Hello,

We sell pool equipment online and want a four-wheel suction pool cleaner under our own name. It crawls over the pool floor on the end of the hose, and the owner's filter pump is its only source of power: no battery, cable or electronics. Our customers have private pools up to 6 by 12 m. We expect to sell 60,000 a year.

The pump draws 132 L/min at 24 to 34 kPa of vacuum. The hose ends in a push-fit cuff for a 38 mm (1½ inch) spigot, and it must not wind itself up. At that flow we want at least 7 m a minute. The cleaner has to find its own way: straight runs of 3 to 5 m, then turns of differing size, so that it doesn't repeat one loop. It must cross drain covers that stand 7 mm proud and work itself free if it hangs up. Leaves, sand and small twigs should go out through the hose.

It lives in chlorinated or salt water and in full sun. People haul it out full of water by the handle or by the hose, so allow 100 N on either, and a 100 N knock on any wheel. A blocked wheel with the pump running must break nothing.

It ships assembled; the customer only pushes on the hose. Keep the cleaner within 400 mm long, 320 mm wide and 260 mm high, and under 3.5 kg dry. In its carton it must survive a carrier's drops from 0.8 m.

Most of our returns are for worn parts that touch the pool floor. Owners should be able to change those at home with nothing more than a screwdriver.

Regards

---

## What the water gives

132 L/min at 24 to 34 kPa is 0.0022 m³/s × 24,000 to 34,000 Pa = 53 to 75 W. I plan on a turbine giving 0.1 N·m at 600 rpm, or 6.3 W: about a tenth of that. At stall I allow 0.35 N·m.

Tires of 203 mm roll 0.638 m a turn, so 7 m a minute needs 11 rpm at the wheels. The load cases are 100 N up on the handle, on the hose, and on a front and a rear wheel, and the stalled turbine.

## Choices of layout

| Question | Chosen | Alternative | Why it loses |
|---|---|---|---|
| Wheel plan | Front pair 255 apart, rear pair 125 apart, wheelbase 142: 345 long | Front and rear wheels in line | Two 203 mm wheels take at least 406 of the 400 allowed; smaller ones lose ring-gear reduction |
| Turbine | Six folding vanes, shaft 3.5 off the chamber's axis | Rigid paddles | Short enough for the narrow side (41.5), they leave 7 open on the wide side (48.5), and a twig can wedge them |
| Turning | Left wheels reverse | Left wheels stop | Turns at only 1 / (1 + 152/121) = 44% of the rate |
| Reversing | One pinion swings between two gears in the wheel | Separate reversing gears and a clutch | More moving parts in gritty water |

## From turbine to four wheels

A 12-tooth pinion on the turbine hub drives two 33-tooth idlers, which span the 84 mm to a 34-tooth gear on the drive shafts. Each shaft ends in a 10-tooth pinion inside the wheel's 152-tooth ring gear. The ratio is 34/12 × 152/10 = 43, so 600 rpm gives 13.9 rpm and 8.9 m a minute. On each side a transfer shaft with equal pinions takes the drive from the front wheel to the rear one.

Running torque is 0.1 × 43 = 4.3 N·m, or 42 N at the treads before losses. Hose drag is unknown; I expect grip, not torque, to set the limit.

At stall one pinion can see 0.35 × 34/12 / 0.005 = 198 N. Acting 8.5 mm from the pinion's root, that bends its cored section to about 45 MPa, so the shafts are glass-filled.

## Steering without electronics

Six 38:12 stages slow a cam by 1,008:1. One cam turn covers 1,008 / 43 × 0.638 = 14.9 m. Its three lands of 86.7° give 3.6 m each, and part of the ramps adds to that. Three notches of 29, 33 and 38° give three different turns, about 160, 245 and 350° before slip; this is an estimate to be tested.

On a land, the cam holds a slide forward and the left pinion in the ring gear. At a notch, two springs push the slide aft, and the pinion enters the outward-toothed 121-tooth gear. The space between the two gears is about 1.3 wider than the pinion, so it never meshes with both.

The slide's track falls 20° aft, square to the tooth force of both gears, so load can't push the pinion out. The springs give 26 N together. Over a 16° rising ramp of 4 mm that asks 0.37 N·m of the cam before friction, which is under 0.001 N·m at the turbine.

## Floor contact and suction

Hinged skirts close the space ahead of and behind the inlet. Each front skirt hinges on a bar 20.5 above the floor and carries a 22 mm roller 39 ahead of it. The push then points 13.7° down, and the roller climbs 11 × (1 − sin 13.7°) = 8.4 mm. The side fins clear the floor by 8.5.

A hollow hump on each front tire lifts its wheel 5.8 mm once a turn, to rock the cleaner off a drain or step. The throat's back leans 35° forward and aims the water at the vanes ahead of the shaft.

## Pieces, materials and processes

At 60,000 a year every plastic piece justifies a mould.

| Pieces | Material | Process and what it asks |
|---|---|---|
| Lower body, throat | ABS | Moulded; the body has a side core from each side for bearing seats and slide pocket |
| Shroud, handle, rear supports, wheel covers | ASA, for the sun | Moulded, generally 2.5 walls, 0.6° draft |
| Wheels, hub, vanes, gears, cam and its roller, slide, shaft retainer, skirts with their brackets and rollers, clips, swivel | Acetal, which runs wet without grease | Moulded; the hub's bore is then drilled |
| Right, left and transfer shafts | PBT-GF30 | Moulded lying in the parting, end cores for teeth and bore |
| Tires | TPU | Moulded round a core ring, then stretched off |
| Main shaft and pins | 316 stainless | Cold-headed wire, passivated |
| Backing ring of the swivel | 316 stainless | Cut from 33 × 1 tube, deburred, passivated |
| Springs | 316 stainless | Coiled, passivated |
| 15 ball bearings, 5 tapping screws | Acetal races with 316 balls; 316 | Bought |

The bearings are open and run in pool water. There are no cables. The hose cuff fits a cone of 38.6 tapering to 36.8, which can turn in the shroud.

## Assembly and home repair

The rotor drops into the lower body. The reduction gears and cam lie in cradles until their chamfered pin and shaft pick them up. Idlers, shaft retainer, drive gear, right shaft and slide follow, then the transfer shafts, rear supports and rear wheels. The swivel snaps into the shroud from above, then its backing ring into the spigot from below. The shroud closes everything with one screw; the handle hooks in at the front and takes two more. Front wheels, skirts and throat go on last.

An owner levers out a wheel's clip with a screwdriver, draws the wheel and stretches on a new tire. Pinching the throat frees it, and the skirts then snap or slide off.

## Check against the brief

| Target | Verdict |
|---|---|
| 400 × 320 × 260 mm | Met: 351 with a hump forward, 288, 229 (at most 234 standing on the humps) |
| 3.5 kg dry | 3.15 kg estimated; to be weighed |
| 7 m a minute | 8.9 calculated; turbine speed under load to be tested |
| Runs of 3 to 5 m | 3.6 plus part of 1.0 m of ramps: met up to 16% slip, which is to be measured |
| Differing turns | Three a cycle, about 755° in all, so each cycle starts some 35° further round; angles and cover of a 6 × 12 m pool to be tested |
| 7 mm edges | 8.4 by geometry; grip to be tested |
| Works itself free | To be tested |
| Leaves, sand, twigs | To be tested; the throat's mouth is 34 × 20, but its leaning passage is only about 14 deep |
| Hose cuff, no winding | Cuff met by the cone, and the hose is all the customer fits; free turning under suction to be tested |
| 100 N on a wheel | Axle: 100 × 15.5 N·mm gives about 6 MPa at its shoulder. Sideways at the tread, 100 × 101.5 gives about 35, against some 40 for ABS before the notch: open, the axles need a stronger plastic or a steel core; whole path to be tested |
| 100 N on handle or hose | To be tested |
| Blocked wheel | Pinion roots 45 MPa, or 90 if the load sits at the tip, against some 130 for PBT-GF30 before notches; stall torque to be measured, and the whole drive to be tested, above all the lattice of the left shaft |
| Chlorine, salt, sun | To be tested, acetal in strong chlorine above all; exposed ABS and acetal need UV-stabilised grades |
| 0.8 m drops | To be tested |
| Home repair | Screwdriver only; skirts need an estimated 75 N to snap, and tires a 9% stretch by hand, both to be tested |

Besides the axles, these weak spots are still open:
- The swivel's two barbs overlap the neck by only 0.6 mm, which is 50 / (10 × 0.6) = 8 MPa each under the hose pull. If their fingers sprang inward, the cleaner would drop off the hose on to someone's feet, so a steel ring inside the spigot backs them. With 0.05 of play and an estimated 0.03 of squeeze in the ring, they can give only about 0.1. A shoulder above the ring and a lip on each finger below keep it in place. A slanting pull can load one barb alone, at 17 MPa; if it slips at 100 N, the barbs must be deeper.
- The clip heads stand 4 mm proud of the tires, so the carton, not designed yet, must bear on the treads.
- The wheel mesh falls to an estimated contact ratio of 1.25 with all play taken up; worn gears must be shown to stay above 1.
- The outer rear skirts lift only 11 mm before a rib stops them short of the tire: 4 more than the drain covers ask, but steps are to be tried.

design.py (build123d, millimetres) builds the pieces and their assembly, and ends with product, the parts list, where each made piece names the folder of its shop programs. Its other words: bodies: what moves as one, the first standing still; joins: how the copies of a body hold; joints: a tree, each at 0 in the pose drawn; couples: gears, screws, belts and cables; followers: pushed along until they touch; rolls: how it runs on the floor; springs: their two ends; order: each copy with the way it comes from, and how far; show: about six seconds of the product at work; along: threaded on before the wire is fixed; pushed: stays until it is moved on; yearly: how many are made in a year; spec: the ratings, loads, sizes and flows of such a product; turn: leaves its place by turning; drives: what moves each axis. Part 1 of 3:

FILE: design.py
"""Four-wheel suction pool cleaner. +y is forward, +x is its right; the front axle lies over the origin."""

from functools import cache
from math import acos, atan2, cos, degrees, dist, hypot, pi, radians, sin, sqrt, tan

from build123d import *


# Layout
TIRE_R = 101.5
AXLE_Z = TIRE_R
FRONT_X, REAR_X = 127.5, 62.5  # half tracks
WHEELBASE = 142
WALL = 2.5  # of the mouldings
DRAFT = 0.6  # degrees
LAND = 7.5  # the straight length of a drafted seat
LEAD_IN = 0.5  # the chamfer of a bore that a shaft must find
FAR = 160  # cuts and side cores run out to here

# Tire
TIRE_HALF, TIP_HALF = 12.7, 12
TIRE_BORE_R, TIRE_ROOT_R = 79.4, 89.5
CHANNEL_HALF = 9.9  # the channel that takes the wheel's ribs
KEY_R, KEY_T = 83, 2  # keys in that channel, one on each side of a rib
RIBS, RIB_ROOT, RIB_TIP = 84, 3.6, 2  # count, and thickness at root and tip
WEAR_RIBS, WEAR_R = 9, 98.5
HUMP_R, HUMP_AT, HUMP_HOLE_R = 6.3, 101, 3.2  # on the front tires only
HUMP_RIGHT, HUMP_LEFT = 235, 35  # degrees from forward, over the top

# Wheel: its z points to the cover, from the tire's middle
RIM_R, RIM_BACK, DISC_IN, DISC_OUT = 79.3, -12.5, 8, 10.5
GRIPS, GRIP_R, GRIP_HALF, GRIP_T = 42, 86.8, 9.7, 3  # ribs under the tire
BAND_R, BAND_HALF = 80.3, 9  # thickens the rim behind the ring gear, inside the tire
SUN_IN_R = 56.2  # inside of the reversing gear's wall
HUB_R, HUB_BACK, DISH_Z, DISH_R = 16.5, -15.5, 5, 21
HOOKS, HOOK_W, HOOK_IN, HOOK_OUT, HOOK_BARB = 3, 7, 18.3, 20, 20.7  # the cover's hooks
WHEEL_BEARING = (15, 28, 7)  # 6902: bore, outside, width
WHEEL_BEARING_Z = (-15.5, -2)
SLIP, PRESS = 0.015, 0.02  # a side: a bearing's standing ring slides home, and the ring that turns is pressed
AXLE_R, AXLE_END, AXLE_SHOULDER = WHEEL_BEARING[0] / 2 - SLIP, 5, 17  # takes a 6902
AXLE_BORE = (9.2, 5.6, 4.4)  # a cross: its span, the arm that takes the clip's prongs, and the arm that is too narrow for them
CATCH_Z, CATCH_W = (-2.5, 1.5), 5.6  # windows for the clip, under the outer bearing, where the axle is hardly bent
PRONG_R, PRONG_GAP, PRONG_TIP = AXLE_BORE[0] / 2 - 0.2, 4.8, -7.5
CLIP_BARB_R, CLIP_RELEASE = 5.3, 25  # the barb's back leans by so many degrees, so that the clip can be levered out
ARMS, ARM_R, ARM_HALF, VALLEY_R = 4, 78, 20, 46
COVER_TOP, COVER_TIP, COVER_RING_R, COVER_WALL, COVER_LAND = 16.4, 13.6, 28, 1.8, 1.3
COVER_FOOT = DISC_OUT + 0.05
CLIP_R, CLIP_SEAT = 14.6, 14

# Gears, all module 1 at 20 degrees: teeth, shift, outer and inner radius of the teeth
PRESSURE = radians(20)
THIN, WHEEL_THIN = 0.1, 0.16  # backlash taken from each tooth
# The wheels' teeth engage 2.1 deep: contact ratio 1.65, and 1.25 with all play taken up
PINION = (10, 0.5, 6.3, 3.9)
RING = (152, 0.5, 77.55, 75.2)
SUN = (121, -0.5, 61.3, 58.95)
HUB_PINION = (12, 0.3, 7.2, 5.05)
IDLER = (33, -0.3, 17.2, 14.95)
DRIVE_GEAR = (34, 0.3, 18.2, 16.05)
REDUCTION = (38, -0.3, 19.7, 17.45)
IDLER_GAP = 32.4  # both idlers are shifted in, so they stand closer than their pitch circles

# Axes across the cleaner, as (y, z)
MAIN = (-13, AXLE_Z)
DRIVE = ((RING[0] - PINION[0]) / 2, AXLE_Z)
TRANSFER = (-WHEELBASE / 2, AXLE_Z)
LAY = (MAIN[0] + (HUB_PINION[0] + REDUCTION[0]) / 2, AXLE_Z)
IDLER_DROP = radians(26)  # lets its pin's core pass the front axle
IDLER_1 = (MAIN[0] + (HUB_PINION[0] + IDLER[0]) / 2 * cos(IDLER_DROP), AXLE_Z - (HUB_PINION[0] + IDLER[0]) / 2 * sin(IDLER_DROP))
_span, _last = dist(IDLER_1, DRIVE), (IDLER[0] + DRIVE_GEAR[0]) / 2
_turn = atan2(DRIVE[1] - IDLER_1[1], DRIVE[0] - IDLER_1[0]) + acos((IDLER_GAP**2 + _span**2 - _last**2) / (2 * IDLER_GAP * _span))
IDLER_2 = (IDLER_1[0] + IDLER_GAP * cos(_turn), IDLER_1[1] + IDLER_GAP * sin(_turn))

# Turbine
SHAFT_D, SHAFT_SEAT = 6.35, 6.42  # 1/4 in wire, and the bores that hold it
SHAFT_RUN, SHAFT_CLOSE = 6.6, 6.5  # bores that run on it: of the reduction gears, and of hub and cam
SHAFT_X, SHAFT_NOSE = (-107.5, 73.8), (4.8, 4)  # its ends; diameter and length of its nose
ROTOR_HALF, NECK_X, HUB_X = 24.5, 28.5, (-41.5, 45.1)  # ends of the vanes, necks and pinions
VANES, BEAD_CIRCLE, SOCKET_R, SOCKET_WALL = 6, 17, 3.35, 1.8  # sockets in the hub
BEAD, TIP_BEAD, VANE_T, VANE_CHORD, VANE_SWEEP = (6.2, 5.4), 3.8, 2.2, 30, 47  # oval root, round tip and arched blade
VANE_OPEN, VANE_FOLD = 46, 90  # degrees from the radius to the vane's chord
CHAMBER, CHAMBER_R, CHAMBER_HALF = (-9.5, AXLE_Z), 45, 25.6  # off the shaft's axis, so the vanes open wider in front

# Front drive
GEAR_X, THRUST = (31, 43), 1.1  # faces of the idlers and the drive gear, and the boss that runs on the chamber's wall
PIN_D, PIN_RUN, PIN_SEAT, PIN_X = 5, 5.2, 5.06, (27, 73.8)  # idler pins, held at both ends
PAD_X, PAD_R = GEAR_X[0] - THRUST - 0.3, 4.5  # pads on the chamber's wall take their inner ends
BOSS_X, TROUGH_X = 45.5, (74, 92)  # the pins' seats, and the troughs behind them
PIN_GRIP, PIN_GRIP_DROP = 7, 1.3  # each idler pin's end lies bare to below its axis, so that pliers can draw it
SLEEVE_X, SLEEVE_R = 65, 16.5  # round the shaft bearings
SHAFT_BEARING = (12.7, 28.6, 11.1)  # 1/2 x 1 1/8 x 7/16 in: bore, outside, width
RIGHT_BEARING_X, TRANSFER_BEARING_X = (68, 96.9), (82.5, 96.9)
PINION_END, SPLINE_END, TRANSFER_END = 131, 43, 59  # where the shafts end
COLLAR_D, SHAFT_CORE_D, PINION_L, PINION_DRAFT = 14.2, 5.1, 17, 0.8
LATTICE_D, LATTICE_X, LATTICE_BAYS = 12.7, (10, -84), 7  # the left shaft's ribbed length
LATTICE_HALF, LATTICE_R = 3.2, 1.5  # half the width of its pockets, which leave a rail on each side, and their corners there
PIVOT_X, SPLINE_L = 35, 8  # the spline about which the left shaft swings

# Steering
STACK_X, STACK_PITCH, STACK_FACE, STAGES = -36.5, 10.5, 4.5, 3  # three gears on each of two shafts
DIMPLE_AT, DIMPLE_R, DIMPLE_DEPTH = 5.7, 1.5, 0.6  # sinks each gear's gate below the face on which its neighbour runs
LAY_X, LAY_RIBS_X = (-86.5, -28.7), ((-36.3, -32.8), (-71.7, -68.2))  # the reduction pin and the ribs that carry it
CRADLES, CAM_REST = ((-23.5, 83.7), (-0.5, 85), (22.6, 83.7)), (-84, 91.6)  # ribs that hold gears and cam for their shafts
CAM_R, CAM_LOW_R, CAM_X, CAM_END = 36, 32, (-87, -93), -103.3  # the notches' floor sets the depth of the reversing mesh
CAM_NOTCHES, CAM_RAMPS = (29, 33, 38), (8, 16)  # degrees of each mouth, and of its falling and its rising ramp
ROLLER_R, ROLLER_W, ROLLER_PIN, ROLLER_KNURL = 4.5, 8.2, (3, 16), (0.3, 3)  # the cam's follower, and its pin's knurled end
SLIDE_X, SLIDE_MID, SLIDE_R, SLIDE_PLAY = (-107.7, -81), -90, 16.3, 0.15  # carries the left shaft's bearing
BAR_Z, FORK_HALF = (19.2, -22), 5.5  # the ends of its crossbar, from the shaft's axis
FORK_W = 9.6  # between the fork's cheeks, with room for the roller's gate mark
# The slide runs aft and down, square to the tooth force of both the ring and the reversing gear, so no load can push the pinion out
TRACK = PRESSURE
STROKE = (CAM_R - CAM_LOW_R) / cos(TRACK)
SPRING_Z, SPRING_Y, SPIGOT_L = 15, (34, 45), 8
SPRING_D, SPRING_WIRE, SPRING_COILS, SPRING_FREE = 7.5, 0.8, 8, 20  # each gives 13 N going straight and 7 N in a turn
SEAT_Y, SEAT_RIBS, SEAT_LOW = 50.1, (-2.1, 2.1), -11.8  # the wall behind the springs, two ramped ribs for each, and the lower wall's top
POCKET_X, POCKET_Y, POCKET_FLOOR = -77, 25.5, -18.4  # the slide's box
TIE_Y, UNDER_Y = (-2, 16), 29.5  # the left wall rises from the seam to that box's roof; the room under its track starts here

# Lower body
BODY_X, NOSE_Y, BACK_Y, WING_X, WING_Y = 108, 93, -37.5, 80, -55
FLOOR_Z, NOSE_Z, SPLIT_Z = 61.5, 79.5, 108
FIN_R, FIN_Y, FIN_T = 93, (-54, 42), 3.9
RAMP_X, RAMP_Y, INLET_Z, RAMP_Z, INLET_HALF = (28, 88), (-20.5, 8.5), 49.5, 22, 25  # the inlet and its ramps
JET, JET_Z, JET_HALF = 35, 51, 14  # the throat's back leans by so many degrees, and aims the water over a low front lip
SLOTS, SLOT_PITCH, SLOT_W = 32, 6.4, 3.2  # the grille in front
LUG_X, LUG_HALF, LUG_Y = 96, 21, -113  # carry the rear supports
GUSSET_Y, GUSSET_END = (-51, -40), -34  # the walls fall from the lug's top to the seam, and a rib runs on inside
SUPPORT_SCREW, SUPPORT_SCREW_X, SUPPORT_SCREW_L = (-94.5, AXLE_Z), 99.5, 16  # one keeps each support on its lug
BRACE_X, BRACE_T, BRACE_Y = 94.6, 2.2, (-5.2, 6.9, -2.5)  # ribs behind the front axles: two on the left, one on the right
TONGUE_X, TONGUE_RIBS = (27.5, 52), (31.5, 36.4, 41.2)  # a ribbed tongue is slit from each ramp
HINGE_Y, HINGE_Z = (17, -29), 54.5  # the skirt brackets' pins lie in two rails
RAIL_Z, RAIL_HALF, RAIL_T, LIP_HALF = 52, 3.7, 2.2, 1.55
LIP_TOP, LIP_TIP, LIP_UNDER, BLADE_Z = 0.1, -2.05, -3.2, -9.1  # heights of the V-shaped lips, from the pins
GUARD_Y, GUARD_Z, GUARD_HALF = (5.3, 7.6), 49, 10  # outside each rail; they end the brackets' swing
LIPS_X, SADDLES_X = ((47.3, 58), (91, 101)), (6, 43, 62, 87)  # where the rails hold the pins up, and down
SCREW_D, SCREW_PILOT, BOSS_R = 4.2, 3.5, 4.6  # pan-head tapping screws, DIN 7981 ST4.2
FRONT_SCREW, REAR_SCREW = (0, 48), (32.2, -30.3)
FRONT_SCREW_Z, FRONT_SCREW_L, REAR_SCREW_L = 155, 60, 80
PILOT_L = (15, 19, 19)  # depth of the front and the two rear pilot holes

# Shroud
SHROUD_X, SHROUD_BACK, SKIRT_Z, EAVE_Z = 110.9, -87.5, 98, 147
ARCH_Y, ARCH_R, ARCH_REAR_R = 1.5, 91.5, 105.5
SCOOP = [(0, 173.5, 137, 150), (16, 173.5, 137, 150), (32, 174, 137, 150), (48, 175, 142, 151), (64, 177.5, 155, 153), (80, 181, 169, 157),
    (96, 185, 182, 161)]  # x; z on top, 85 ahead, 85 behind
SCOOP_RIM = (109.5, 193.5, 172, 163)
WELL_Z, WELL_HALF, WELL_FRONT, WAIST_Z = 127.5, 49, 57, 135.5  # the well under the handle, and where the screw holes' cores meet
PANEL_HALF = (29, 36)  # at the seam and at the handle
# (y, z) of the collar that the handle sits over
COLLAR_TOP = [(80, 120), (80, 150), (58, 160), (42, 168), (28, 174), (-14, 188), (-45, 189.4), (-45, 120)]
CURB_Y, CURB_H, CURB_NOTCHES = (BACK_Y + 1.5, 22), 3.5, (7, -13, -30)  # a notched curb stands on each side of it
SWIVEL_Y, NECK_R, NECK_Z, NECK_T = 12, 24, 155, 4  # the chamber's outlet
CONE_D, CONE_TOP, FLANGE_R, SPIGOT_D, RING_T = (38.6, 36.8), 193, 25, 36.4, 1.2  # takes a 38 mm (1 1/2 in) pool hose cuff
CONE_CATCH, CONE_BARB, CONE_FINGER = -RING_T - NECK_T - 0.3, 0.75, 10  # two barbed fingers catch under the shroud's neck
BACKING_D, BACKING_T, BACKING_L, BACKING_Z = 33, 1, 8, 0.4  # the steel ring behind those fingers, and its top from the flange's underside

# Handle: corners of its crest (front, widest, rear), and of its foot (front, shoulder, rear)
CREST = [(36, 52, 176), (52.5, -28, 207), (43, -82, 229)]
FOOT = [(33, 76, 144), (68, 38, 172), (48, -91, 207)]
HANDLE_WALL, HANDLE_BLEND, CREST_W = 2.3, 22, 4.5
DECK = [(60, 163), (-20, 190)]  # (y, z)
LEDGE_Z, LEDGE_Y, LEDGE_HALF = 171.7, (-31, -39), 41.3
GRIP_UNDER = [(-110, 218), (-72, 203.5), (-38, 189.7)]  # (y, z)
GRIP_END, GRIP_RIBS, GRIP_RIB_PITCH = -89, 9, 8.5
HOLE_R, HOLE_Z, TAB_HALF, TAB_Y = 24, NECK_Z + 4.5, 15, 71  # the hole for the hose, and the tab in front
TAB_Z, TOE_Y, TOE_Z, TOE_SLOPE = (138, 150), 76, 140, 15  # the tab's ends, its toe's tip, and the degrees by which the toe's back rises
HANDLE_EDGE, HANDLE_TILT = (TAB_Y + 2.4, 146.3), 8  # (y, z) of the front edge, and the degrees of tilt that free the toe

# Rear support
SUPPORT_FRONT, SUPPORT_END = -88, -184
ARM_ROOT_HALF, ARM_END_HALF, ARM_X = 45, 25, (107.5, 98.3)
DISC_R, DISC_X = 77, (79, 90)
TONGUE_Y, TONGUE_HALF = (SUPPORT_FRONT + WHEELBASE - 1, WING_Y + WHEELBASE - 0.2), LUG_HALF + 1
JAW_X, JAW_L, JAW_T, JAW_PLAY = 84, 14, 2.4, 0.05  # two jaws take the lug's end from above and below

# Skirts
SKIRT_PITCH, SKIRT_W, INNER_SKIRT_W, BRACKET_W, HANGER_W = 51, 50, 45.6, 49, 26
SKIRT_T, HINGE_D, BAR_D, KNUCKLE_R, HEEL_L = 2.6, 5, 4, 3.6, 8
SHOE_CLIP_R, LIP_CATCH = 3.8, 0.35  # the roller's clip, and how far each lip of a clip reaches over its bar
# From a bracket's pin, as (outward, up): its bend, its shoulders, its two bumps, its ledge, and the bar that its skirt clips on
BEND_Z, SHOULDER_Z, BUMP_Y, BUMP_Z, SHELF_Y, SHELF_Z, SKIRT_BAR = -3.8, -8.6, 0.3, (-12.5, -20), 12.5, (-25, -23), (10.5, -34)
SHOE_ROLLER, SHOE_ROLLER_R, SHOE_ROLLER_L, SHOE_AXLE_D = (39, -9.5), 11, 14.5, 4.4  # from that bar; the front skirts climb an edge of 8.4
INNER_TIP, INNER_SLOT = (30, -2), (5, 7.5)  # from that bar
OUTER_X, OUTER_STOP_X = 76, 97  # the outer rear skirts' middle, and the rib that stops them
OUTER_TIP = (26, -44.5)  # from the pin; the toe is kept short, so that it lifts 11 and stays 4 from the tire
SKIRT_MOUTH, ROLLER_MOUTH = 95, 30  # degrees up from outward, where their clips open
BRACKET_LIFT, SKIRT_LIFT, OUTER_LIFT = (0, 33), (-10, 45), (0, 22)  # degrees, between fixed stops

# Throat
THROAT_X, THROAT_Y, THROAT_Z = INLET_HALF - 0.25, (RAMP_Y[0] + WALL + 0.25, RAMP_Y[1] - WALL - 0.25), (INLET_Z - 2, INLET_Z + 6.3)
THROAT_TABS = (11, 9.5)  # half widths of its front and rear tab
THROAT_ARM, THROAT_SLIT, THROAT_GRIP = 1.6, 1.2, 44  # each side wall is a spring arm, which reaches down to a finger
THROAT_CATCH, THROAT_BARB, THROAT_BARB_Y = INLET_Z + WALL + 0.3, 0.7, (-15, -10.4)


# ---------------------------------------------------------------- sketches and drafted features


def corners(points, grow):
    """Each corner (u, v) or (u, v, radius), moved outward by grow: where it starts, its middle, its end, its centre and its turn."""
    flat = [Vector(*p[:2]) for p in points]
    way = 1 if sum(a.cross(b).Z for a, b in zip(flat, flat[1:] + flat[:1])) > 0 else -1
    found = []
    for k, point in enumerate(points):
        come, go = (flat[k] - flat[k - 1]).normalized(), (flat[(k + 1) % len(flat)] - flat[k]).normalized()
        normals = Vector(come.Y + go.Y, -come.X - go.X) * way
        at = flat[k] + normals * (grow / (1 + come.dot(go)))
        turn = atan2(come.cross(go).Z, come.dot(go))
        radius = point[2] + grow * (way if turn > 0 else -way) if len(point) > 2 and point[2] else 0
        if radius <= 0:
            found.append((at, None, at, None, turn))
            continue
        inward, reach = (go - come).normalized(), radius * tan(abs(turn) / 2)
        centre = at + inward * (radius / cos(turn / 2))
        found.append((at - come * reach, centre - inward * radius, at + go * reach, centre, turn))
    return found


def outline(points, grow=0.0, z=0.0):
    """The closed line through those corners."""
    found, up, edges = corners(points, grow), Vector(0, 0, z), []
    for (start, middle, end, _, _), after in zip(found, found[1:] + found[:1]):
        if middle is not None:
            edges.append(Edge.make_three_point_arc(start + up, middle + up, end + up))
        if (after[0] - end).length > 1e-6:
            edges.append(Edge.make_line(end + up, after[0] + up))
    return Wire(edges)


def sketch(points, plane=Plane.XY):
    """That outline as a face on a plane, to extrude."""
    face = Face(outline(points))
    return (face if face.normal_at().Z > 0 else -face).transform_shape(plane.reverse_transform)


def section(points, plane=Plane.XY):
    """Corners given as (radius, height), as a face to revolve about the plane's normal."""
    return sketch(points, Plane.XZ).transform_shape(plane.reverse_transform)


def prism(points, start, end, plane=Plane.XY, grow=0.0):
    """A straight extrusion along the plane's normal."""
    return Solid.extrude(Face(outline(points, grow, start)), (0, 0, end - start)).transform_shape(plane.reverse_transform)


def drafted(points, start, end, plane=Plane.XY, grow=0.0, angle=DRAFT):
    """An extrusion that is true to size at start and narrows toward end."""
    less = grow - abs(end - start) * tan(radians(angle))
    near, far, low, high = corners(points, grow), corners(points, less), Vector(0, 0, start), Vector(0, 0, end)
    faces = [Face(outline(points, grow, start)), Face(outline(points, less, end))]
    for a, b, next_a, next_b in zip(near, far, near[1:] + near[:1], far[1:] + far[:1]):
        if a[1] is not None:
            faces.append(Face.revolve(Edge.make_line(a[0] + low, b[0] + high), abs(degrees(a[4])), Axis(a[3], (0, 0, a[4]))))
        if (next_a[0] - a[2]).length > 1e-6:
            faces.append(Face(Wire.make_polygon([a[2] + low, next_a[0] + low, next_b[0] + high, b[2] + high])))
    return Solid(Shell(faces)).fix().transform_shape(plane.reverse_transform)


def parted(points, low, middle, high, plane=Plane.XY, grow=0.0, angle=DRAFT):
    """Drafted both ways from a parting line."""
    return drafted(points, middle, low, plane, grow, angle) + drafted(points, middle, high, plane, grow, angle)


def peg(radius, start, end, at=(0, 0), plane=Plane.XY, angle=0.0):
    """A round, true to size at start, that narrows by angle toward end."""
    base = Plane(plane.from_local_coords((*at, start)), plane.x_dir, plane.z_dir * (1 if end > start else -1))
    if angle:
        return Solid.make_cone(radius, radius - abs(end - start) * tan(radians(angle)), abs(end - start), base)
    return Solid.make_cylinder(radius, abs(end - start), base)


def lead_ins(diameter, low, high):
    return [peg(diameter / 2 + LEAD_IN + 0.2, end - way * 0.2, end + way * (LEAD_IN + 0.3), angle=45) for end, way in ((low, 1), (high, -1))]


def waisted(diameter, low, high):
    """A running bore, which two core pins form from its ends."""
    middle = (low + high) / 2
    return [*(peg(diameter / 2, middle, end, angle=-DRAFT) for end in (low - 1, high + 1)), *lead_ins(diameter, low, high)]


def socket(diameter, start, end, at):
    """A pin's seat, from the right: true to size over one land, then opening toward end."""
    return peg(diameter / 2, start, start + LAND, at, Plane.YZ) + peg(diameter / 2, start + LAND, end, at, Plane.YZ, -DRAFT)


def turned(points, plane=Plane.XY):
    """A section of (radius, height) corners, revolved about the plane's normal."""
    return Solid.revolve(section(points), 360, Axis.Z).transform_shape(plane.reverse_transform)


def block(x, y, z):
    return Solid.make_box(abs(x[1] - x[0]), abs(y[1] - y[0]), abs(z[1] - z[0]), Plane((min(x), min(y), min(z))))


def oblong(u, v, radius=0):
    return [(u[0], v[0], radius), (u[1], v[0], radius), (u[1], v[1], radius), (u[0], v[1], radius)]


def mirrored(points):
    """Half an outline, closed by its mirror image."""
    return [*points, *((-p[0], *p[1:]) for p in reversed(points))]


def strip(points, thickness):
    """The outline of a bent wall along a middle line of (u, v, radius) corners."""
    flat, sides = [Vector(*p[:2]) for p in points], ([], [])
    for k, point in enumerate(points):
        come = (flat[max(k, 1)] - flat[max(k, 1) - 1]).normalized()
        go = (flat[k + 1] - flat[k]).normalized() if k + 1 < len(flat) else come
        shift = Vector(-come.Y - go.Y, come.X + go.X) * (thickness / 2 / (1 + come.dot(go)))
        for side, way in zip(sides, (1, -1)):
            at = flat[k] + shift * way
            side.append((at.X, at.Y, point[2] - way * thickness / 2 * (1 if come.cross(go).Z > 0 else -1) if len(point) > 2 else thickness * 0.3))
    return sides[0] + sides[1][::-1]


def both(*solids):
    """The features on the right, and their twins on the left."""
    return [*solids, *(s.mirror(Plane.YZ) for s in solids)]


def around(solid, count, start=0.0):
    return [solid.rotate(Axis.Z, start + 360 * k / count) for k in range(count)]


def repeated(points, count):
    """Corners, patterned round the origin."""
    return [p for k in range(count) for p in swung(points, 2 * pi * k / count)]


def polar(radius, angle):
    return radius * cos(angle), radius * sin(angle)


def swung(points, angle):
    """Corners, turned about the origin."""
    return [(*polar(hypot(p[0], p[1]), atan2(p[1], p[0]) + angle), *p[2:]) for p in points]


def half_tooth(gear, radius, thin):
    """Half the angle that an involute tooth takes at that radius."""
    pitch, involute = gear[0] / 2, lambda a: tan(a) - a
    return (pi / 2 + 2 * gear[1] * tan(PRESSURE) - thin) / (2 * pitch) + involute(PRESSURE) - involute(acos(min(pitch * cos(PRESSURE) / radius, 1)))


def gear_outline(gear, grow=0.0, z=0.0):
    """Teeth with curved flanks, the first on +x."""
    teeth, tip, root, thin = gear[0], gear[2] + grow, gear[3] + grow, THIN - 2 * grow / cos(PRESSURE)
    flank = [(r, half_tooth(gear, r, thin)) for r in (root, (root + tip) / 2, tip)]
    edges = []
    for k in range(teeth):
        rise, fall, after = ([(*polar(r, 2 * pi * n / teeth + way * a), z) for r, a in flank] for n, way in ((k, -1), (k, 1), (k + 1, -1)))
        edges += [Edge.make_three_point_arc(*rise), Edge.make_line(rise[2], fall[2]), Edge.make_three_point_arc(*fall[::-1]),
            Edge.make_line(fall[0], after[0])]
    return Wire(edges)


def toothed(gear, start, end, grow=0.0, angle=DRAFT):
    """Teeth along z, true to size at start and drafted toward end."""
    if not angle:
        return Solid.extrude(Face(gear_outline(gear, grow, start)), (0, 0, end - start))
    return Solid.make_loft([gear_outline(gear, grow, start), gear_outline(gear, grow - abs(end - start) * tan(radians(angle)), end)], ruled=True)


def wheel_teeth(gear, thin, start=0.0):
    """Corners of a large gear, whose flanks are as good as straight."""
    flank = [(r, half_tooth(gear, r, thin)) for r in (gear[3], gear[2])]
    return repeated([polar(r, start + way * a) for way, side in ((-1, flank), (1, flank[::-1])) for r, a in side], gear[0])


# ---------------------------------------------------------------- wheels


@cache
def tire():
    rib = [(TIRE_ROOT_R, -RIB_ROOT / 2), (TIRE_R, -RIB_TIP / 2, 0.9), (TIRE_R, RIB_TIP / 2, 0.9), (TIRE_ROOT_R, RIB_ROOT / 2)]
    side = [(TIRE_BORE_R, CHANNEL_HALF), (TIRE_BORE_R, TIRE_HALF), (TIRE_ROOT_R + 1, TIRE_HALF), (TIRE_R + 1, TIP_HALF)]
    band = [(GRIP_R - 0.05, CHANNEL_HALF), *side, *((r, -z) for r, z in reversed(side)), (GRIP_R - 0.05, -CHANNEL_HALF)]
    with BuildPart() as part:
        revolve(section(band), Axis.Z)
        extrude(sketch(repeated(rib, RIBS)), TIRE_HALF + 1, both=True, mode=Mode.INTERSECT)
        # Keys, by which the wheel's ribs drive the tire
        with PolarLocations(0, GRIPS):
            add([block((KEY_R, GRIP_R + 0.5), (way * (GRIP_T / 2 + 0.15), way * (GRIP_T / 2 + 0.15 + KEY_T)), (-CHANNEL_HALF - 1, CHANNEL_HALF + 1))
                for way in (-1, 1)])
        # Two groups of wear marks on the ribs' ends
        mark = prism(oblong((WEAR_R - 1.6, WEAR_R + 1.6), (-0.9, 0.9)), -TIRE_HALF - 0.3, TIRE_HALF + 0.3)
        add([mark.rotate(Axis.Z, 360 * (first + k) / RIBS) for first in (RIBS // 4 - 5, 3 * RIBS // 4 - 5) for k in range(WEAR_RIBS)])
    return part.part


def make_front_tire():
    """With a hollow hump, which rocks the cleaner off drains and steps."""
    outside = [(TIRE_ROOT_R - 1, -HUMP_R), (HUMP_AT + HUMP_R, -HUMP_R, HUMP_R - 0.2), (HUMP_AT + HUMP_R, HUMP_R, HUMP_R - 0.2),
        (TIRE_ROOT_R - 1, HUMP_R)]
    hollow = oblong((TIRE_ROOT_R + 2, HUMP_AT + HUMP_HOLE_R), (-HUMP_HOLE_R, HUMP_HOLE_R), HUMP_HOLE_R - 0.2)
    with BuildPart() as part:
        add(tire())
        add(prism(outside, 0.2 - TIRE_HALF, TIRE_HALF - 0.2).rotate(Axis.Z, 180 / RIBS))
        add(prism(hollow, -FAR, FAR).rotate(Axis.Z, 180 / RIBS), mode=Mode.SUBTRACT)
    return part.part


def make_rear_tire():
    return tire()


def make_wheel():
    lean, seat = tan(radians(DRAFT)), WHEEL_BEARING[1] / 2 - PRESS
    shoulder = (WHEEL_BEARING_Z[0] + WHEEL_BEARING[2], WHEEL_BEARING_Z[1])
    # Half the section: rim, disc, the wall behind the reversing gear, and the dished hub with two bearing seats
    rim = [(r - abs(z) * lean, z) for r, z in ((RIM_R, RIM_BACK), (RIM_R, -BAND_HALF), (BAND_R, -BAND_HALF), (BAND_R, 0), (BAND_R, BAND_HALF),
        (RIM_R, BAND_HALF))] + [(RIM_R - DISC_OUT * lean, DISC_OUT, 1)]
    bore = [(DISH_R + 3, DISC_OUT, 1), (DISH_R, DISH_Z), (seat + 0.4, DISH_Z), (seat, DISH_Z - 0.5), (seat, shoulder[1]),
        (seat - 1.3, shoulder[1]), (seat - 1.4, shoulder[0]), (seat, shoulder[0]), (seat, HUB_BACK + 0.5), (seat + 0.4, HUB_BACK)]
    back = [(HUB_R, HUB_BACK), (HUB_R + 0.2, DISH_Z - WALL), (DISH_R + 1.5, DISH_Z - WALL), (DISH_R + 4.6, DISC_IN), (SUN_IN_R, DISC_IN),
        (SUN_IN_R + 0.25, RIM_BACK)]
    groove = drafted(wheel_teeth(RING, -WHEEL_THIN), RIM_BACK, DISC_IN).cut(drafted(wheel_teeth(SUN, WHEEL_THIN, pi / SUN[0]), RIM_BACK, DISC_IN,
        angle=-DRAFT))
    with BuildPart() as part:
        revolve(section([*rim, *bore, *back]), Axis.Z)
        with PolarLocations(0, HOOKS):
            add(block((HOOK_IN - 1, HOOK_OUT + 0.2), (-HOOK_W / 2 - 0.2, HOOK_W / 2 + 0.2), (0, DISH_Z + 1)), mode=Mode.SUBTRACT)
        # Ribs that grip the tire
        with PolarLocations(0, GRIPS):
            add(parted(oblong((RIM_R - 1, GRIP_R), (-GRIP_T / 2, GRIP_T / 2)), -GRIP_HALF, 0, GRIP_HALF))
        # The groove between ring gear and reversing gear
        add(groove, mode=Mode.SUBTRACT, clean=False)
    return part.part


def star(tip, half, valley, radius=4):
    """Outline of the wheel cover's four arms."""
    chord = sqrt(tip**2 - half**2)
    arm = [(chord, -half, radius), (tip + 0.8, 0, 50), (chord, half, radius), (*polar(valley, pi / ARMS), radius + 3)]
    return repeated(arm, ARMS)


def cover_body(inset):
    levels = [(ARM_R, ARM_HALF, VALLEY_R, COVER_FOOT - bool(inset) * 0.2),
        (ARM_R - 0.05, ARM_HALF - 0.05, VALLEY_R - 0.05, COVER_FOOT + COVER_LAND - inset / 3),
        (ARM_R - 3, ARM_HALF - 3, VALLEY_R - 5.5, COVER_TOP + 0.5)]
    arms = Solid.make_loft([outline(star(*sizes), -1.2 * inset, z) for *sizes, z in levels], ruled=True)
    return arms & turned([(0, 0), (ARM_R + 2, 0), (ARM_R + 2, COVER_TIP - 0.4 - inset), (COVER_RING_R + 14, COVER_TOP - inset, 300),
        (0, COVER_TOP - inset)])


def hook_notch():
    return block((HOOK_OUT, HOOK_BARB + 1), (-HOOK_W / 2 - 1, HOOK_W / 2 + 1), (DISH_Z - WALL - 0.1, DISH_Z + 0.05))


def make_wheel_cover():
    hook = [(HOOK_IN - 0.1, COVER_TOP - 1), (HOOK_BARB + 0.1, COVER_TOP - 1), (HOOK_BARB, DISH_Z - WALL - 0.6), (HOOK_OUT - 0.3, 0),
        (HOOK_IN + 0.1, 0)]
    with BuildPart() as part:
        add(cover_body(0))
        add(cover_body(COVER_WALL), mode=Mode.SUBTRACT)
        # Recess for the clip's head, with a ring line round it and a notch to lever it out
        add(peg(CLIP_R + 2, COVER_TOP - 1, CLIP_SEAT - COVER_WALL, angle=2))
        add(peg(CLIP_R + 0.4, COVER_TOP + 1, CLIP_SEAT - 0.3, angle=2), mode=Mode.SUBTRACT)
        add(peg(9.6, 0, COVER_TOP), mode=Mode.SUBTRACT)
        revolve(section([(COVER_RING_R - 1.2, COVER_TOP + 0.1), (COVER_RING_R - 0.2, COVER_TOP - 0.5), (COVER_RING_R + 0.2, COVER_TOP + 0.1)]),
            Axis.Z, mode=Mode.SUBTRACT)
        add(prism([(CLIP_R, COVER_TOP - 0.9), (CLIP_R + 6, COVER_TOP + 0.1), (CLIP_R, COVER_TOP + 0.1)], -2, 2, Plane.XZ).rotate(Axis.Z, 45),
            mode=Mode.SUBTRACT)
        # Three hooks
        leg = prism(hook, -HOOK_W, HOOK_W, Plane.XZ) & drafted(oblong((HOOK_IN - 2, HOOK_BARB + 2), (-HOOK_W / 2 - 0.1, HOOK_W / 2 + 0.1)),
            COVER_TOP - 1, 0)
        with PolarLocations(0, HOOKS):
            add(leg - hook_notch())
    return part.part


CLIP_BARB_Z = CATCH_Z[1] + 0.1 - (CLIP_BARB_R - PRONG_R + 0.1) * tan(radians(CLIP_RELEASE))


def make_wheel_clip():
    half = AXLE_BORE[1] / 2 - 0.1
    prong = [(0, CLIP_SEAT + 0.5), (CLIP_BARB_R + 0.1, CLIP_SEAT + 0.5), (CLIP_BARB_R, AXLE_END + 0.1), (PRONG_R, AXLE_END + 0.1),
        (PRONG_R - 0.1, CATCH_Z[1] + 0.1), (CLIP_BARB_R, CLIP_BARB_Z), (CLIP_BARB_R, CLIP_BARB_Z - 0.5), (PRONG_R - 0.1, CATCH_Z[0] + 0.3),
        (PRONG_R - 0.4, PRONG_TIP), (0, PRONG_TIP)]
    gap = drafted(oblong((-PRONG_GAP / 2, PRONG_GAP / 2), (-8, 8)), PRONG_TIP - 1, CLIP_SEAT + 1)
    with BuildPart() as part:
        revolve(section([(0, CLIP_SEAT), (CLIP_R, CLIP_SEAT), (CLIP_R - 0.3, COVER_TOP - 0.3, 1), (6, COVER_TOP + 0.2, 60),
            (0, COVER_TOP + 0.2)]), Axis.Z)
        # Collar on the bearing's inner ring
        revolve(section([(7.35, CLIP_SEAT + 0.5), (9.2, CLIP_SEAT + 0.5), (9.05, AXLE_END + 0.1), (7.5, AXLE_END + 0.1)]), Axis.Z)
        # Two barbed prongs, whose tips find the axle's keyed bore before the barbs enter
        add(((turned(prong) & drafted(oblong((-8, 8), (-half, half)), CLIP_SEAT + 1, PRONG_TIP - 1)) - gap).solids())
    return part.part


def bearing_ring(size, outer):
    bore, outside, width = size
    race, play = (bore + outside) / 4 - 1.4, 0.05
    track = lambda grow: [(race + grow, 1.2), (race - 1.1 + grow, 2.3), (race - 1.1 + grow, width - 2.3), (race + grow, width - 1.2)]
    with BuildPart() as part:
        if outer:
            revolve(section([(race + 3, 1.2), (race + 3, 0), (outside / 2, 0, 0.4), (outside / 2, width, 0.4), (race + 3, width),
                (race + 3, width - 1.2), *track(play)[::-1]]), Axis.Z)
        else:
            revolve(section([(bore / 2, width, 0.3), (bore / 2, 0, 0.3), (race, 0), *track(0), (race, width)]), Axis.Z)
    return part.part


def make_wheel_bearing_outer():
    return bearing_ring(WHEEL_BEARING, True)


def make_wheel_bearing_inner():
    return bearing_ring(WHEEL_BEARING, False)


def make_shaft_bearing_outer():
    return bearing_ring(SHAFT_BEARING, True)


def make_shaft_bearing_inner():
    return bearing_ring(SHAFT_BEARING, False)


# ---------------------------------------------------------------- turbine and gears


def make_turbine_hub(drilled=True):
    """Along z, with its right end up; its bore is cored, then drilled."""
    outer = SOCKET_R + SOCKET_WALL
    # The socket's lips stop the vane, folded and wide open
    lips = [-radians(a) for a in (VANE_OPEN - VANE_SWEEP - 16, VANE_FOLD - VANE_SWEEP + 25)]
    mouth = [(BEAD_CIRCLE, 0), *((BEAD_CIRCLE + 9 * cos(a), 9 * sin(a)) for a in lips)]
    with BuildPart() as part:
        neck = HUB_PINION[2] + 0.03
        revolve(section([(0, -NECK_X), (neck, -NECK_X), (neck + 0.3, 0), (neck, NECK_X), (0, NECK_X)]), Axis.Z)
        add([toothed(HUB_PINION, -NECK_X, HUB_X[0]), toothed(HUB_PINION, NECK_X, HUB_X[1])])
        arm = parted(oblong((neck - 1, BEAD_CIRCLE - SOCKET_R - 0.7), (-1.3, 1.3)), -ROTOR_HALF, 0, ROTOR_HALF)
        for end in (-ROTOR_HALF, ROTOR_HALF):
            arm += peg(outer + 0.25, 0, end, (BEAD_CIRCLE, 0), angle=DRAFT)
        for end in (-ROTOR_HALF, ROTOR_HALF):
            arm -= [peg(SOCKET_R, 0, end, (BEAD_CIRCLE, 0), angle=-DRAFT), drafted(mouth, 0, end, angle=-DRAFT)]
        with PolarLocations(0, VANES):
            add(arm)
        add([peg(SHAFT_CLOSE / 2, -FAR, FAR)] if drilled else waisted(SHAFT_CLOSE - 1, *HUB_X), mode=Mode.SUBTRACT)
        add([peg(SHAFT_CLOSE / 2 + LEAD_IN, end, end + way * 1.5, angle=45) for end, way in zip(HUB_X, (1, -1))], mode=Mode.SUBTRACT)
    return part.part


def make_vane():
    """Root bead on the origin, chord along x, arched toward -y."""
    sweep = radians(VANE_SWEEP)
    radius, thin = VANE_CHORD / 2 / sin(sweep), ROTOR_HALF * tan(radians(DRAFT))
    blade = [(radius - VANE_T / 2, 0), (radius - VANE_T / 2 + thin, -ROTOR_HALF), (radius + VANE_T / 2 - thin, -ROTOR_HALF), (radius + VANE_T / 2, 0),
        (radius + VANE_T / 2 - thin, ROTOR_HALF), (radius - VANE_T / 2 + thin, ROTOR_HALF)]
    with BuildPart() as part:
        arch = revolve(section(blade), Axis.Z, 2 * VANE_SWEEP, mode=Mode.PRIVATE)
        add(arch.rotate(Axis.Z, -90 - VANE_SWEEP).translate((VANE_CHORD / 2, radius * cos(sweep), 0)))
        add(parted(oblong((-BEAD[1] / 2, BEAD[1] / 2), (-BEAD[0] / 2, BEAD[0] / 2), BEAD[1] / 2 - 0.1), -ROTOR_HALF, 0,
            ROTOR_HALF).rotate(Axis.Z, -VANE_SWEEP))
        add([peg(TIP_BEAD / 2, 0, end, (VANE_CHORD, 0), angle=DRAFT) for end in (-ROTOR_HALF, ROTOR_HALF)])
        # The root bead is cored from both ends
        add([peg(1.3, way * ROTOR_HALF, way * 2, angle=DRAFT) for way in (-1, 1)], mode=Mode.SUBTRACT)
    return part.part


def gear_coring(inner, outer, low, high):
    """Ring-shaped pockets that leave a web in the middle of a gear."""
    middle = (low + high) / 2
    return [turned([(inner, face), (outer, face), (outer - 0.15, floor), (inner + 0.15, floor)])
        for face, floor in ((low, middle - WALL / 2), (high, middle + WALL / 2))]


def make_idler():
    face, hub, end = GEAR_X[1] - GEAR_X[0], PIN_RUN / 2 + 2.3, BOSS_X - GEAR_X[0] - 0.3
    with BuildPart() as part:
        add(toothed(IDLER, 0, face))
        add(gear_coring(hub, IDLER[3] - 2.4, 0, face), mode=Mode.SUBTRACT)
        add([peg(hub, 0, -THRUST, angle=1), peg(hub, face, end, angle=1)])
        add(waisted(PIN_RUN, -THRUST, end), mode=Mode.SUBTRACT)
    return part.part


def make_drive_gear():
    face, hub, end = GEAR_X[1] - GEAR_X[0], 9, SLEEVE_X - GEAR_X[0] - 0.3
    with BuildPart() as part:
        add(toothed(DRIVE_GEAR, 0, face))
        add(gear_coring(hub, DRIVE_GEAR[3] - 2.4, 0, face), mode=Mode.SUBTRACT)
        add([peg(hub, 0, -THRUST, angle=1), peg(hub, face, end, angle=PINION_DRAFT)])
        # Splined sockets: a tapered one with a round mouth, pressed on the right shaft, and one in which the left shaft can swing
        start = SPLINE_END - GEAR_X[0]
        add([toothed(PINION, start + PINION_L, start - 0.3, -PRESS, PINION_DRAFT), peg(SHAFT_BEARING[0] / 2 - PRESS, start + PINION_L, end),
            peg(SHAFT_BEARING[0] / 2 + LEAD_IN, end, end - 1, angle=45)], mode=Mode.SUBTRACT)
        add(toothed(PINION, -THRUST, PIVOT_X + SPLINE_L / 2 - GEAR_X[0] + 0.5, grow=0.24), mode=Mode.SUBTRACT)
    return part.part


def make_reduction_gear():
    with BuildPart() as part:
        add(toothed(REDUCTION, 0, STACK_FACE, angle=0))
        add(gear_coring(HUB_PINION[2] + 0.5, REDUCTION[3] - 2.2, 0, STACK_FACE), mode=Mode.SUBTRACT)
        add(toothed(HUB_PINION, STACK_FACE, STACK_PITCH - 0.2, angle=0))
        add(waisted(SHAFT_RUN, 0, STACK_PITCH - 0.2), mode=Mode.SUBTRACT)
        add(peg(DIMPLE_R, 0, DIMPLE_DEPTH, (DIMPLE_AT, 0), angle=10), mode=Mode.SUBTRACT)
    return part.part


def cam_body(start, end, inset):
    """Three lands, and between them three notches of growing length; the middle of a land lies on +x."""
    land, sections = (360 - sum(CAM_NOTCHES)) / len(CAM_NOTCHES), []
    for z, less in ((start, inset), (end, inset + abs(end - start) * tan(radians(DRAFT)))):
        at, edges, side = land / 2, [], degrees(less / CAM_R) * 0.35
        for mouth in CAM_NOTCHES:
            floor = (at + CAM_RAMPS[0] - side, at + mouth - CAM_RAMPS[1] + side)
            marks = [(CAM_R, at - side), (CAM_LOW_R, floor[0]), (CAM_LOW_R, sum(floor) / 2), (CAM_LOW_R, floor[1]), (CAM_R, at + mouth + side),
                (CAM_R, at + mouth + land / 2), (CAM_R, at + mouth + land - side)]
            p = [(*polar(r - less, radians(a)), z) for r, a in marks]
            edges += [Edge.make_line(p[0], p[1]), Edge.make_three_point_arc(*p[1:4]), Edge.make_line(p[3], p[4]), Edge.make_three_point_arc(*p[4:])]
            at += mouth + land
        sections.append(Wire(edges))
    return Solid.make_loft(sections, ruled=True)


CAM_HUB_X = STACK_X - (STAGES - 0.5) * STACK_PITCH - STACK_FACE  # the face of the last reduction gear


def make_cam():
    """Along z, from the end of its hub."""
    near, far, end = (CAM_HUB_X - x for x in (*CAM_X, CAM_END))
    with BuildPart() as part:
        add(cam_body(far, near, 0))
        add(cam_body(near - 1, far - WALL, WALL), mode=Mode.SUBTRACT)
        add([peg(9.5, far - 1, 0, angle=0.8), peg(SHAFT_CLOSE / 2 + WALL, far, end, angle=1)])
        add(toothed(HUB_PINION, 0, far - WALL, grow=0.14), mode=Mode.SUBTRACT)
        add(waisted(SHAFT_CLOSE, far - WALL, end), mode=Mode.SUBTRACT)
    return part.part


def pinion(root, end):
    """A shaft's teeth, chamfered so that they find their socket or ring gear."""
    way, tip = 1 if end > root else -1, PINION[2]
    blank = turned([(0, root - way), (tip + 1, root - way), (tip + 1, end - way * 2), (tip - 1.5, end + way * 0.5), (0, end + way * 0.5)])
    return toothed(PINION, root, end, angle=PINION_DRAFT) & blank


def pinion_shaft(bearings, start):
    """Two journals with a collar between, and teeth at both ends; z is the distance from the cleaner's middle."""
    journal, collar = SHAFT_BEARING[0] / 2 + PRESS, (bearings[0] + SHAFT_BEARING[2], bearings[1])
    teeth = (start + PINION_L, PINION_END - PINION_L)
    with BuildPart() as part:
        revolve(section([(0, teeth[0]), (PINION[2] + 0.02, teeth[0]), (journal, teeth[0] + 1), (journal, teeth[1] - 1), (PINION[2] + 0.02, teeth[1]),
            (0, teeth[1])]), Axis.Z)
        add(peg(COLLAR_D / 2, *collar))
        add([pinion(teeth[0], start), pinion(teeth[1], PINION_END)])
        add([peg(SHAFT_CORE_D / 2, end, (start + PINION_END) / 2 + way * 1.2, angle=DRAFT) for end, way in ((start, -1), (PINION_END, 1))],
            mode=Mode.SUBTRACT)  # cored
    return part.part


def make_right_shaft():
    return pinion_shaft(RIGHT_BEARING_X, SPLINE_END)


def make_transfer_shaft():
    return pinion_shaft(TRANSFER_BEARING_X, TRANSFER_END)


def make_left_shaft():
    """Along z, from the middle of its spline."""
    collar = PIVOT_X - SLIDE_X[0] - SHAFT_BEARING[2]
    first, bay, rib = PIVOT_X - LATTICE_X[0], (LATTICE_X[0] - LATTICE_X[1]) / LATTICE_BAYS, 0.7
    half, end = LATTICE_HALF, PIVOT_X + PINION_END
    with BuildPart() as part:
        add(peg(LATTICE_D / 2, SPLINE_L - 1, collar))
        add([peg(COLLAR_D / 2, collar - 2, collar), peg(SHAFT_BEARING[0] / 2 + PRESS, collar, end - PINION_L)])
        add([pinion(SPLINE_L - 1, -SPLINE_L / 2), pinion(end - PINION_L, end)])
        # Lattice: pockets from both sides down to a web
        diamond = [(-bay / 2 + 2 * rib, 0, 0), (0, -half, LATTICE_R), (bay / 2 - 2 * rib, 0, 0), (0, half, LATTICE_R)]
        cells = [[(first + (k + 0.5) * bay + u, v, radius) for u, v, radius in diamond] for k in range(LATTICE_BAYS)]
        cells += [[(first + k * bay + u, way * v) for u, v in ((0, 1.3), (bay / 2 - 2.5, half + 0.3), (2.5 - bay / 2, half + 0.3))]
            for k in range(1, LATTICE_BAYS) for way in (-1, 1)]
        add([drafted(cell, way * LATTICE_D / 2, way * 0.9, Plane.ZX, angle=1) for cell in cells for way in (-1, 1)], mode=Mode.SUBTRACT)
        add([peg(SHAFT_CORE_D / 2, -SPLINE_L / 2, first - 0.5, angle=DRAFT),
            peg(SHAFT_CORE_D / 2, end, first + LATTICE_BAYS * bay + 0.5, angle=DRAFT)], mode=Mode.SUBTRACT)  # cored
    return part.part


ROLLER_Y = MAIN[0] + CAM_R + ROLLER_R


def fork_gap():
    return drafted(oblong((-FORK_W / 2, FORK_W / 2), (-FORK_HALF, FORK_HALF)), DRIVE[0] - ROLLER_Y + 12,
        DRIVE[0] - ROLLER_Y - ROLLER_R - 0.4, Plane((SLIDE_MID, 0, 0), (1, 0, 0), (0, -1, 0)))

def make_slide():
    """Its origin lies on the drive shaft's axis, at the cleaner's middle."""
    seat, bar = SHAFT_BEARING[1] / 2 + SLIP, SPRING_Y[0] - DRIVE[0]
    cheeks, roller = (SLIDE_MID - ROLLER_PIN[1] / 2, SLIDE_MID + ROLLER_PIN[1] / 2), ROLLER_Y - DRIVE[0]
    floor = SLIDE_X[0] + SHAFT_BEARING[2]
    with BuildPart() as part:
        add([peg(SLIDE_R, SLIDE_MID, end, plane=Plane.YZ, angle=0.7) for end in SLIDE_X])
        # Neck, the crossbar, whose bevelled ends run on the track, and the fork for the roller
        add(parted(oblong((bar - 1, -seat + 2), (-7.5, 7.5)), cheeks[0], SLIDE_MID, cheeks[1], Plane.YZ))
        ends = [*((bar, z) for z in BAR_Z), *((bar - WALL, z - WALL * tan(TRACK)) for z in BAR_Z[::-1])]
        add(parted(ends, cheeks[0], SLIDE_MID, cheeks[1], Plane.YZ))
        add(parted([(bar - 1, -3.6), (bar - 1, 3.6), (roller - 3.6, 3.6, 3.4), (roller - 3.6, -3.6, 3.4)], cheeks[0], SLIDE_MID, cheeks[1], Plane.YZ))
        add(fork_gap(), mode=Mode.SUBTRACT)
        add([drafted(oblong((bar + 0.3, -SLIDE_R - 0.3), (-5.2, 5.2), 1), end, SLIDE_MID + way * 1.2, Plane.YZ) for end, way in zip(cheeks, (-1, 1))],
            mode=Mode.SUBTRACT)
        add(peg(ROLLER_PIN[0] / 2 - 0.04, -FAR, 0, (roller, 0), Plane.YZ), mode=Mode.SUBTRACT)
        # Spigots that guide the springs, and grip their end coils while the slide is fitted
        grip = SPRING_D / 2 - SPRING_WIRE + PRESS
        spigot = [(0, -1), (grip, -1), (grip, 1), (2, 2), (1.9, SPIGOT_L, 0.8), (0, SPIGOT_L)]
        add([turned(spigot, Plane((SLIDE_MID, bar, z), z_dir=(0, 1, 0))) for z in (-SPRING_Z, SPRING_Z)])
        revolve(section([(0, SLIDE_X[0]), (seat + 0.4, SLIDE_X[0]), (seat + 0.08, SLIDE_X[0] + 0.5), (seat, floor - LAND),
            (seat, floor), (seat - 2.3, floor), (seat - 2.3, floor + WALL), (seat - 0.1, floor + WALL), (seat + 0.1, SLIDE_X[1]),
            (0, SLIDE_X[1])], Plane.YZ), Axis.X, mode=Mode.SUBTRACT)
    return part.part


def make_cam_roller():
    with BuildPart() as part:
        half = [(ROLLER_R - 0.05, ROLLER_W / 2 - 0.8), (ROLLER_R - 0.85, ROLLER_W / 2), (ROLLER_PIN[0] / 2 + 0.075, ROLLER_W / 2)]
        revolve(section([(ROLLER_R, 0), *half, *((r, -z) for r, z in reversed(half))]), Axis.Z)
    return part.part


def make_spring():
    with BuildPart() as part:
        revolve(section(oblong((SPRING_D / 2 - SPRING_WIRE, SPRING_D / 2), (0, SPRING_Y[1] - SPRING_Y[0]))), Axis.Z)
    return part.part


def pin_section(diameter, length, edge):
    radius = diameter / 2
    return [(0, 0), (radius - edge, 0), (radius, edge), (radius, length - edge), (radius - edge, length), (0, length)]


KNURLED_PIN = pin_section(*ROLLER_PIN, 0.3)
IDLER_PIN = pin_section(PIN_D, PIN_X[1] - PIN_X[0], 0.4)
REDUCTION_PIN = pin_section(SHAFT_D, LAY_X[1] - LAY_X[0], 1)
# The main shaft's left end is reduced, and stops in the body's wall
MAIN_SHAFT = [*pin_section(*SHAFT_NOSE, 0.8)[:3], (SHAFT_NOSE[0] / 2, SHAFT_NOSE[1]), (SHAFT_D / 2 - 0.3, SHAFT_NOSE[1]),
    (SHAFT_D / 2, SHAFT_NOSE[1] + 0.5), *pin_section(SHAFT_D, SHAFT_X[1] - SHAFT_X[0], 0.5)[3:]]


def pin(points):
    with BuildPart() as part:
        with BuildSketch(Plane.XZ):
            Polygon(*points, align=None)
        revolve(axis=Axis.Z)
    return part.part


def make_roller_pin():
    return pin(KNURLED_PIN)


def make_idler_pin():
    return pin(IDLER_PIN)


def make_reduction_pin():
    return pin(REDUCTION_PIN)


def make_main_shaft():
    return pin(MAIN_SHAFT)


RETAINER_Z = AXLE_Z + 9.5


def make_shaft_retainer():
    """Three keels stand in the body's troughs, behind the main shaft and the idler pins; a shallow groove runs over each."""
    x, y = (TROUGH_X[0] + 0.2, TROUGH_X[1] - 0.2), (MAIN[0] - 6, IDLER_2[0] + 6)
    with BuildPart() as part:
        add(drafted(oblong(x, y, 2.5), RETAINER_Z - 6, RETAINER_Z, angle=1))
        add(drafted(oblong(x, y, 2.5), RETAINER_Z - 6, RETAINER_Z - 2, grow=-1.8, angle=1), mode=Mode.SUBTRACT)
        add(drafted(oblong((sum(x) / 2 - 3, sum(x) / 2 + 3), (y[0] - 5, y[0] + 1)), RETAINER_Z - 6, RETAINER_Z - 3.5, angle=1))  # tab to the rear
        for (across, z), seat in ((MAIN, SHAFT_SEAT), (IDLER_1, PIN_SEAT), (IDLER_2, PIN_SEAT)):
            add(drafted(oblong((x[0] + 0.15, x[1] - 0.15), (across - 1.4, across + 1.4)), RETAINER_Z - 1, z - sqrt(seat**2 / 4 - 1.3**2)))
            add(drafted(oblong((0, FAR), (across - 2.5, across + 2.5)), RETAINER_Z + 0.1, RETAINER_Z - 0.5, angle=40), mode=Mode.SUBTRACT)
    return part.part


def make_screw(length):
    with BuildPart() as part:
        revolve(section([(0, -length), (0.4, -length), (SCREW_D / 2, 3.4 - length), (SCREW_D / 2, 0), (4, 0), (4, 2), (2.6, 3.4), (0, 3.4)]), Axis.Z)
        add(around(prism([(-2.2, 3.5), (0, 0.8), (2.2, 3.5)], -0.45, 0.45, Plane.XZ), 2,
            45) + around(prism([(-2.2, 3.5), (0, 0.8), (2.2, 3.5)], -0.45, 0.45, Plane.XZ), 1, 135), mode=Mode.SUBTRACT)
    return part.part


def make_handle_screw():
    return make_screw(REAR_SCREW_L)


def make_support_screw():
    return make_screw(SUPPORT_SCREW_L)


def make_shroud_screw():
    return make_screw(FRONT_SCREW_L)


# ---------------------------------------------------------------- lower body

BODY_PLAN = mirrored([(BODY_X, NOSE_Y + 8), (BODY_X, WING_Y, 3.5), (WING_X, WING_Y, 3.5), (WING_X, BACK_Y, 2)])
BODY_RIM = mirrored([(BODY_X, NOSE_Y), *((p[0], p[1], p[2]) for p in BODY_PLAN[1:4])])
BODY_SIDE = [(-70, AXLE_Z + 9), (-70, FLOOR_Z), (28, FLOOR_Z, 8), (54, NOSE_Z, 8), (NOSE_Y - 0.3, NOSE_Z, 21), (NOSE_Y, AXLE_Z),
    (NOSE_Y + 0.1, AXLE_Z + 9)]
RIM_SIDE = [(-FAR, 0), (-FAR, AXLE_Z + LUG_HALF), (GUSSET_Y[0], AXLE_Z + LUG_HALF), (GUSSET_Y[1], SPLIT_Z), (FAR, SPLIT_Z), (FAR, 0)]
WINDOW = [(CHAMBER_HALF - 0.3, 55), (POCKET_X + 1, 55), (POCKET_X + 1, 41), (-34, 41), (0.3 - CHAMBER_HALF, 34), (0.3 - CHAMBER_HALF, 25.2),
    (CHAMBER_HALF - 0.3, 25.2)]
SCREWS = [FRONT_SCREW, REAR_SCREW, (-REAR_SCREW[0], REAR_SCREW[1])]


@cache
def tub(inset):
    """The body's trough below the axles."""
    return drafted(BODY_PLAN, AXLE_Z, FLOOR_Z - 1, grow=-inset) & prism(BODY_SIDE, -FAR, FAR, Plane.YZ, -inset)


def within(solid):
    """An inner feature, trimmed where it meets the floor and the nose."""
    return solid & prism([(BODY_SIDE[0][0], FAR), *BODY_SIDE[1:6], (NOSE_Y - 0.3, FAR)], -FAR, FAR, Plane.YZ, -1)


def drum(radius, half, end):
    """The turbine chamber's round, between side walls that are drafted from the axles' height toward end."""
    return peg(radius, -FAR, FAR, CHAMBER, Plane.YZ) & drafted(oblong((-half, half), (-70, 60)), AXLE_Z, end)


def bulge(end):
    """The chamber's back, where it stands out between the rear wheels; from the axles' height up or down to end."""
    half = CHAMBER_HALF + WALL + 0.7
    shell = peg(CHAMBER_R + WALL + 0.7, -FAR, FAR, CHAMBER,
        Plane.YZ) & drafted(mirrored([(half + 1.3, BACK_Y + 1.5), (half - 0.2, -60)]), AXLE_Z, end)
    return shell.fillet(2, shell.edges().filter_by(GeomType.ELLIPSE))


def chamber_rim(grow):
    return oblong((-CHAMBER_HALF - grow, CHAMBER_HALF + grow), (CHAMBER[0] - CHAMBER_R - grow, CHAMBER[0] + CHAMBER_R + grow))


def corner_boss():
    """Outline of the right rear screw's boss, in the corner between the chamber and the back wall."""
    x, y = REAR_SCREW
    return [(x - BOSS_R, BACK_Y + 1.9), (x + BOSS_R - 0.2, BACK_Y + 1.9), (x + BOSS_R - 0.2, y + BOSS_R - 0.2, BOSS_R - 0.4),
        (x - BOSS_R, y + BOSS_R - 0.2, 1)]


def ramp(inset, start):
    """The hollow ramp that leads from a side fin up to the inlet."""
    side = [(start, INLET_Z + inset), (RAMP_X[0] + inset / 4, INLET_Z + inset, 8), (RAMP_X[1] + inset / 4, RAMP_Z + inset, 40),
        (FAR, RAMP_Z + inset - 1), (FAR, FLOOR_Z + (0.7 if inset else 1)), (start, FLOOR_Z + (-0.7 if inset else 1))]
    if inset:
        side[-1:] = [(INLET_HALF + 4, FLOOR_Z - 0.7), (INLET_HALF + 3.7, INLET_Z + 2 * inset), (start, INLET_Z + 2 * inset - 0.1)]
        return prism(side, -FAR, FAR, Plane.XZ) & drafted(oblong((RAMP_Y[0] + inset - 0.1, RAMP_Y[1] - inset + 0.1), (0, 80)), BODY_X, start,
            Plane.YZ) + block((BODY_X, FAR), (RAMP_Y[0] + inset - 0.1, RAMP_Y[1] - inset + 0.1), (0, 80))
    return prism(side, -FAR, FAR, Plane.XZ) & drafted(oblong((-5, BODY_X - 2), RAMP_Y), FLOOR_Z + 1, 10)


def cored(points, tip, grow=0.0):
    """A pocket that a side core forms from the right, or from the left if tip is negative; true to size at its tip."""
    way = 1 if tip > 0 else -1
    return drafted(points, tip, way * (BODY_X + 4), Plane.YZ, grow, -DRAFT)


def seat(at, floor, mouth, hole):
    """A bore for two shaft bearings, open to the right; its floor touches the outer ring only."""
    radius = SHAFT_BEARING[1] / 2 + SLIP
    return turned([(0, floor - 3.5), (hole, floor - 3.5), (hole, floor - 0.5), (radius - 3, floor - 0.5), (radius - 2.5, floor), (radius, floor),
        (radius, mouth - 1.2), (radius + 0.4, mouth - 0.2), (radius + 0.5, mouth + 4), (0, mouth + 4)], Plane((0, *at), (0, 1, 0), (1, 0, 0)))


def pilot_hole(mouth, depth, shank=1.0):
    """A tapping screw's hole, with a lead-in, under the plane of its mouth."""
    radius, lead = SCREW_PILOT / 2, SCREW_D / 2 + 0.1
    return turned([(0, -depth), (radius - depth * tan(radians(DRAFT)), -depth), (radius, -0.8), (lead, 0.1), (lead, shank), (0, shank)], mouth)


def axle_bore(tip, end, z):
    """The clip's prongs go into this cross only where they will meet their windows. Its mouth is flared."""
    span, wide, narrow = (size / 2 for size in AXLE_BORE)
    cross = mirrored([(wide, -span, 1.5), (wide, -narrow), (span, -narrow, 1.2), (span, narrow, 1.2), (wide, narrow), (wide, span, 1.5)])
    way, plane = 1 if end > tip else -1, Plane((0, 0, z), (0, 1, 0), (1, 0, 0))
    return drafted(cross, tip - way * 0.5, end, plane) + peg(span + 1.3, tip - way, tip + way * 3.5, plane=plane, angle=30)


def over_track(y, start, off=0.0):
    """The corner at y of a face that runs along the slide's track, at off from the point start."""
    return y, start[1] + (y - start[0]) * tan(TRACK) + off / cos(TRACK)


def from_drive(points):
    """Corners that are given along the slide's track and off it, from the drive shaft."""
    return [(DRIVE[0] + p[0], DRIVE[1] + p[1], *p[2:]) for p in swung(points, TRACK)]


BAR_ENDS = [(SPRING_Y[0], AXLE_Z + z) for z in BAR_Z]
POCKET_ROOF = BAR_ENDS[0][1] + SLIDE_PLAY + 0.1
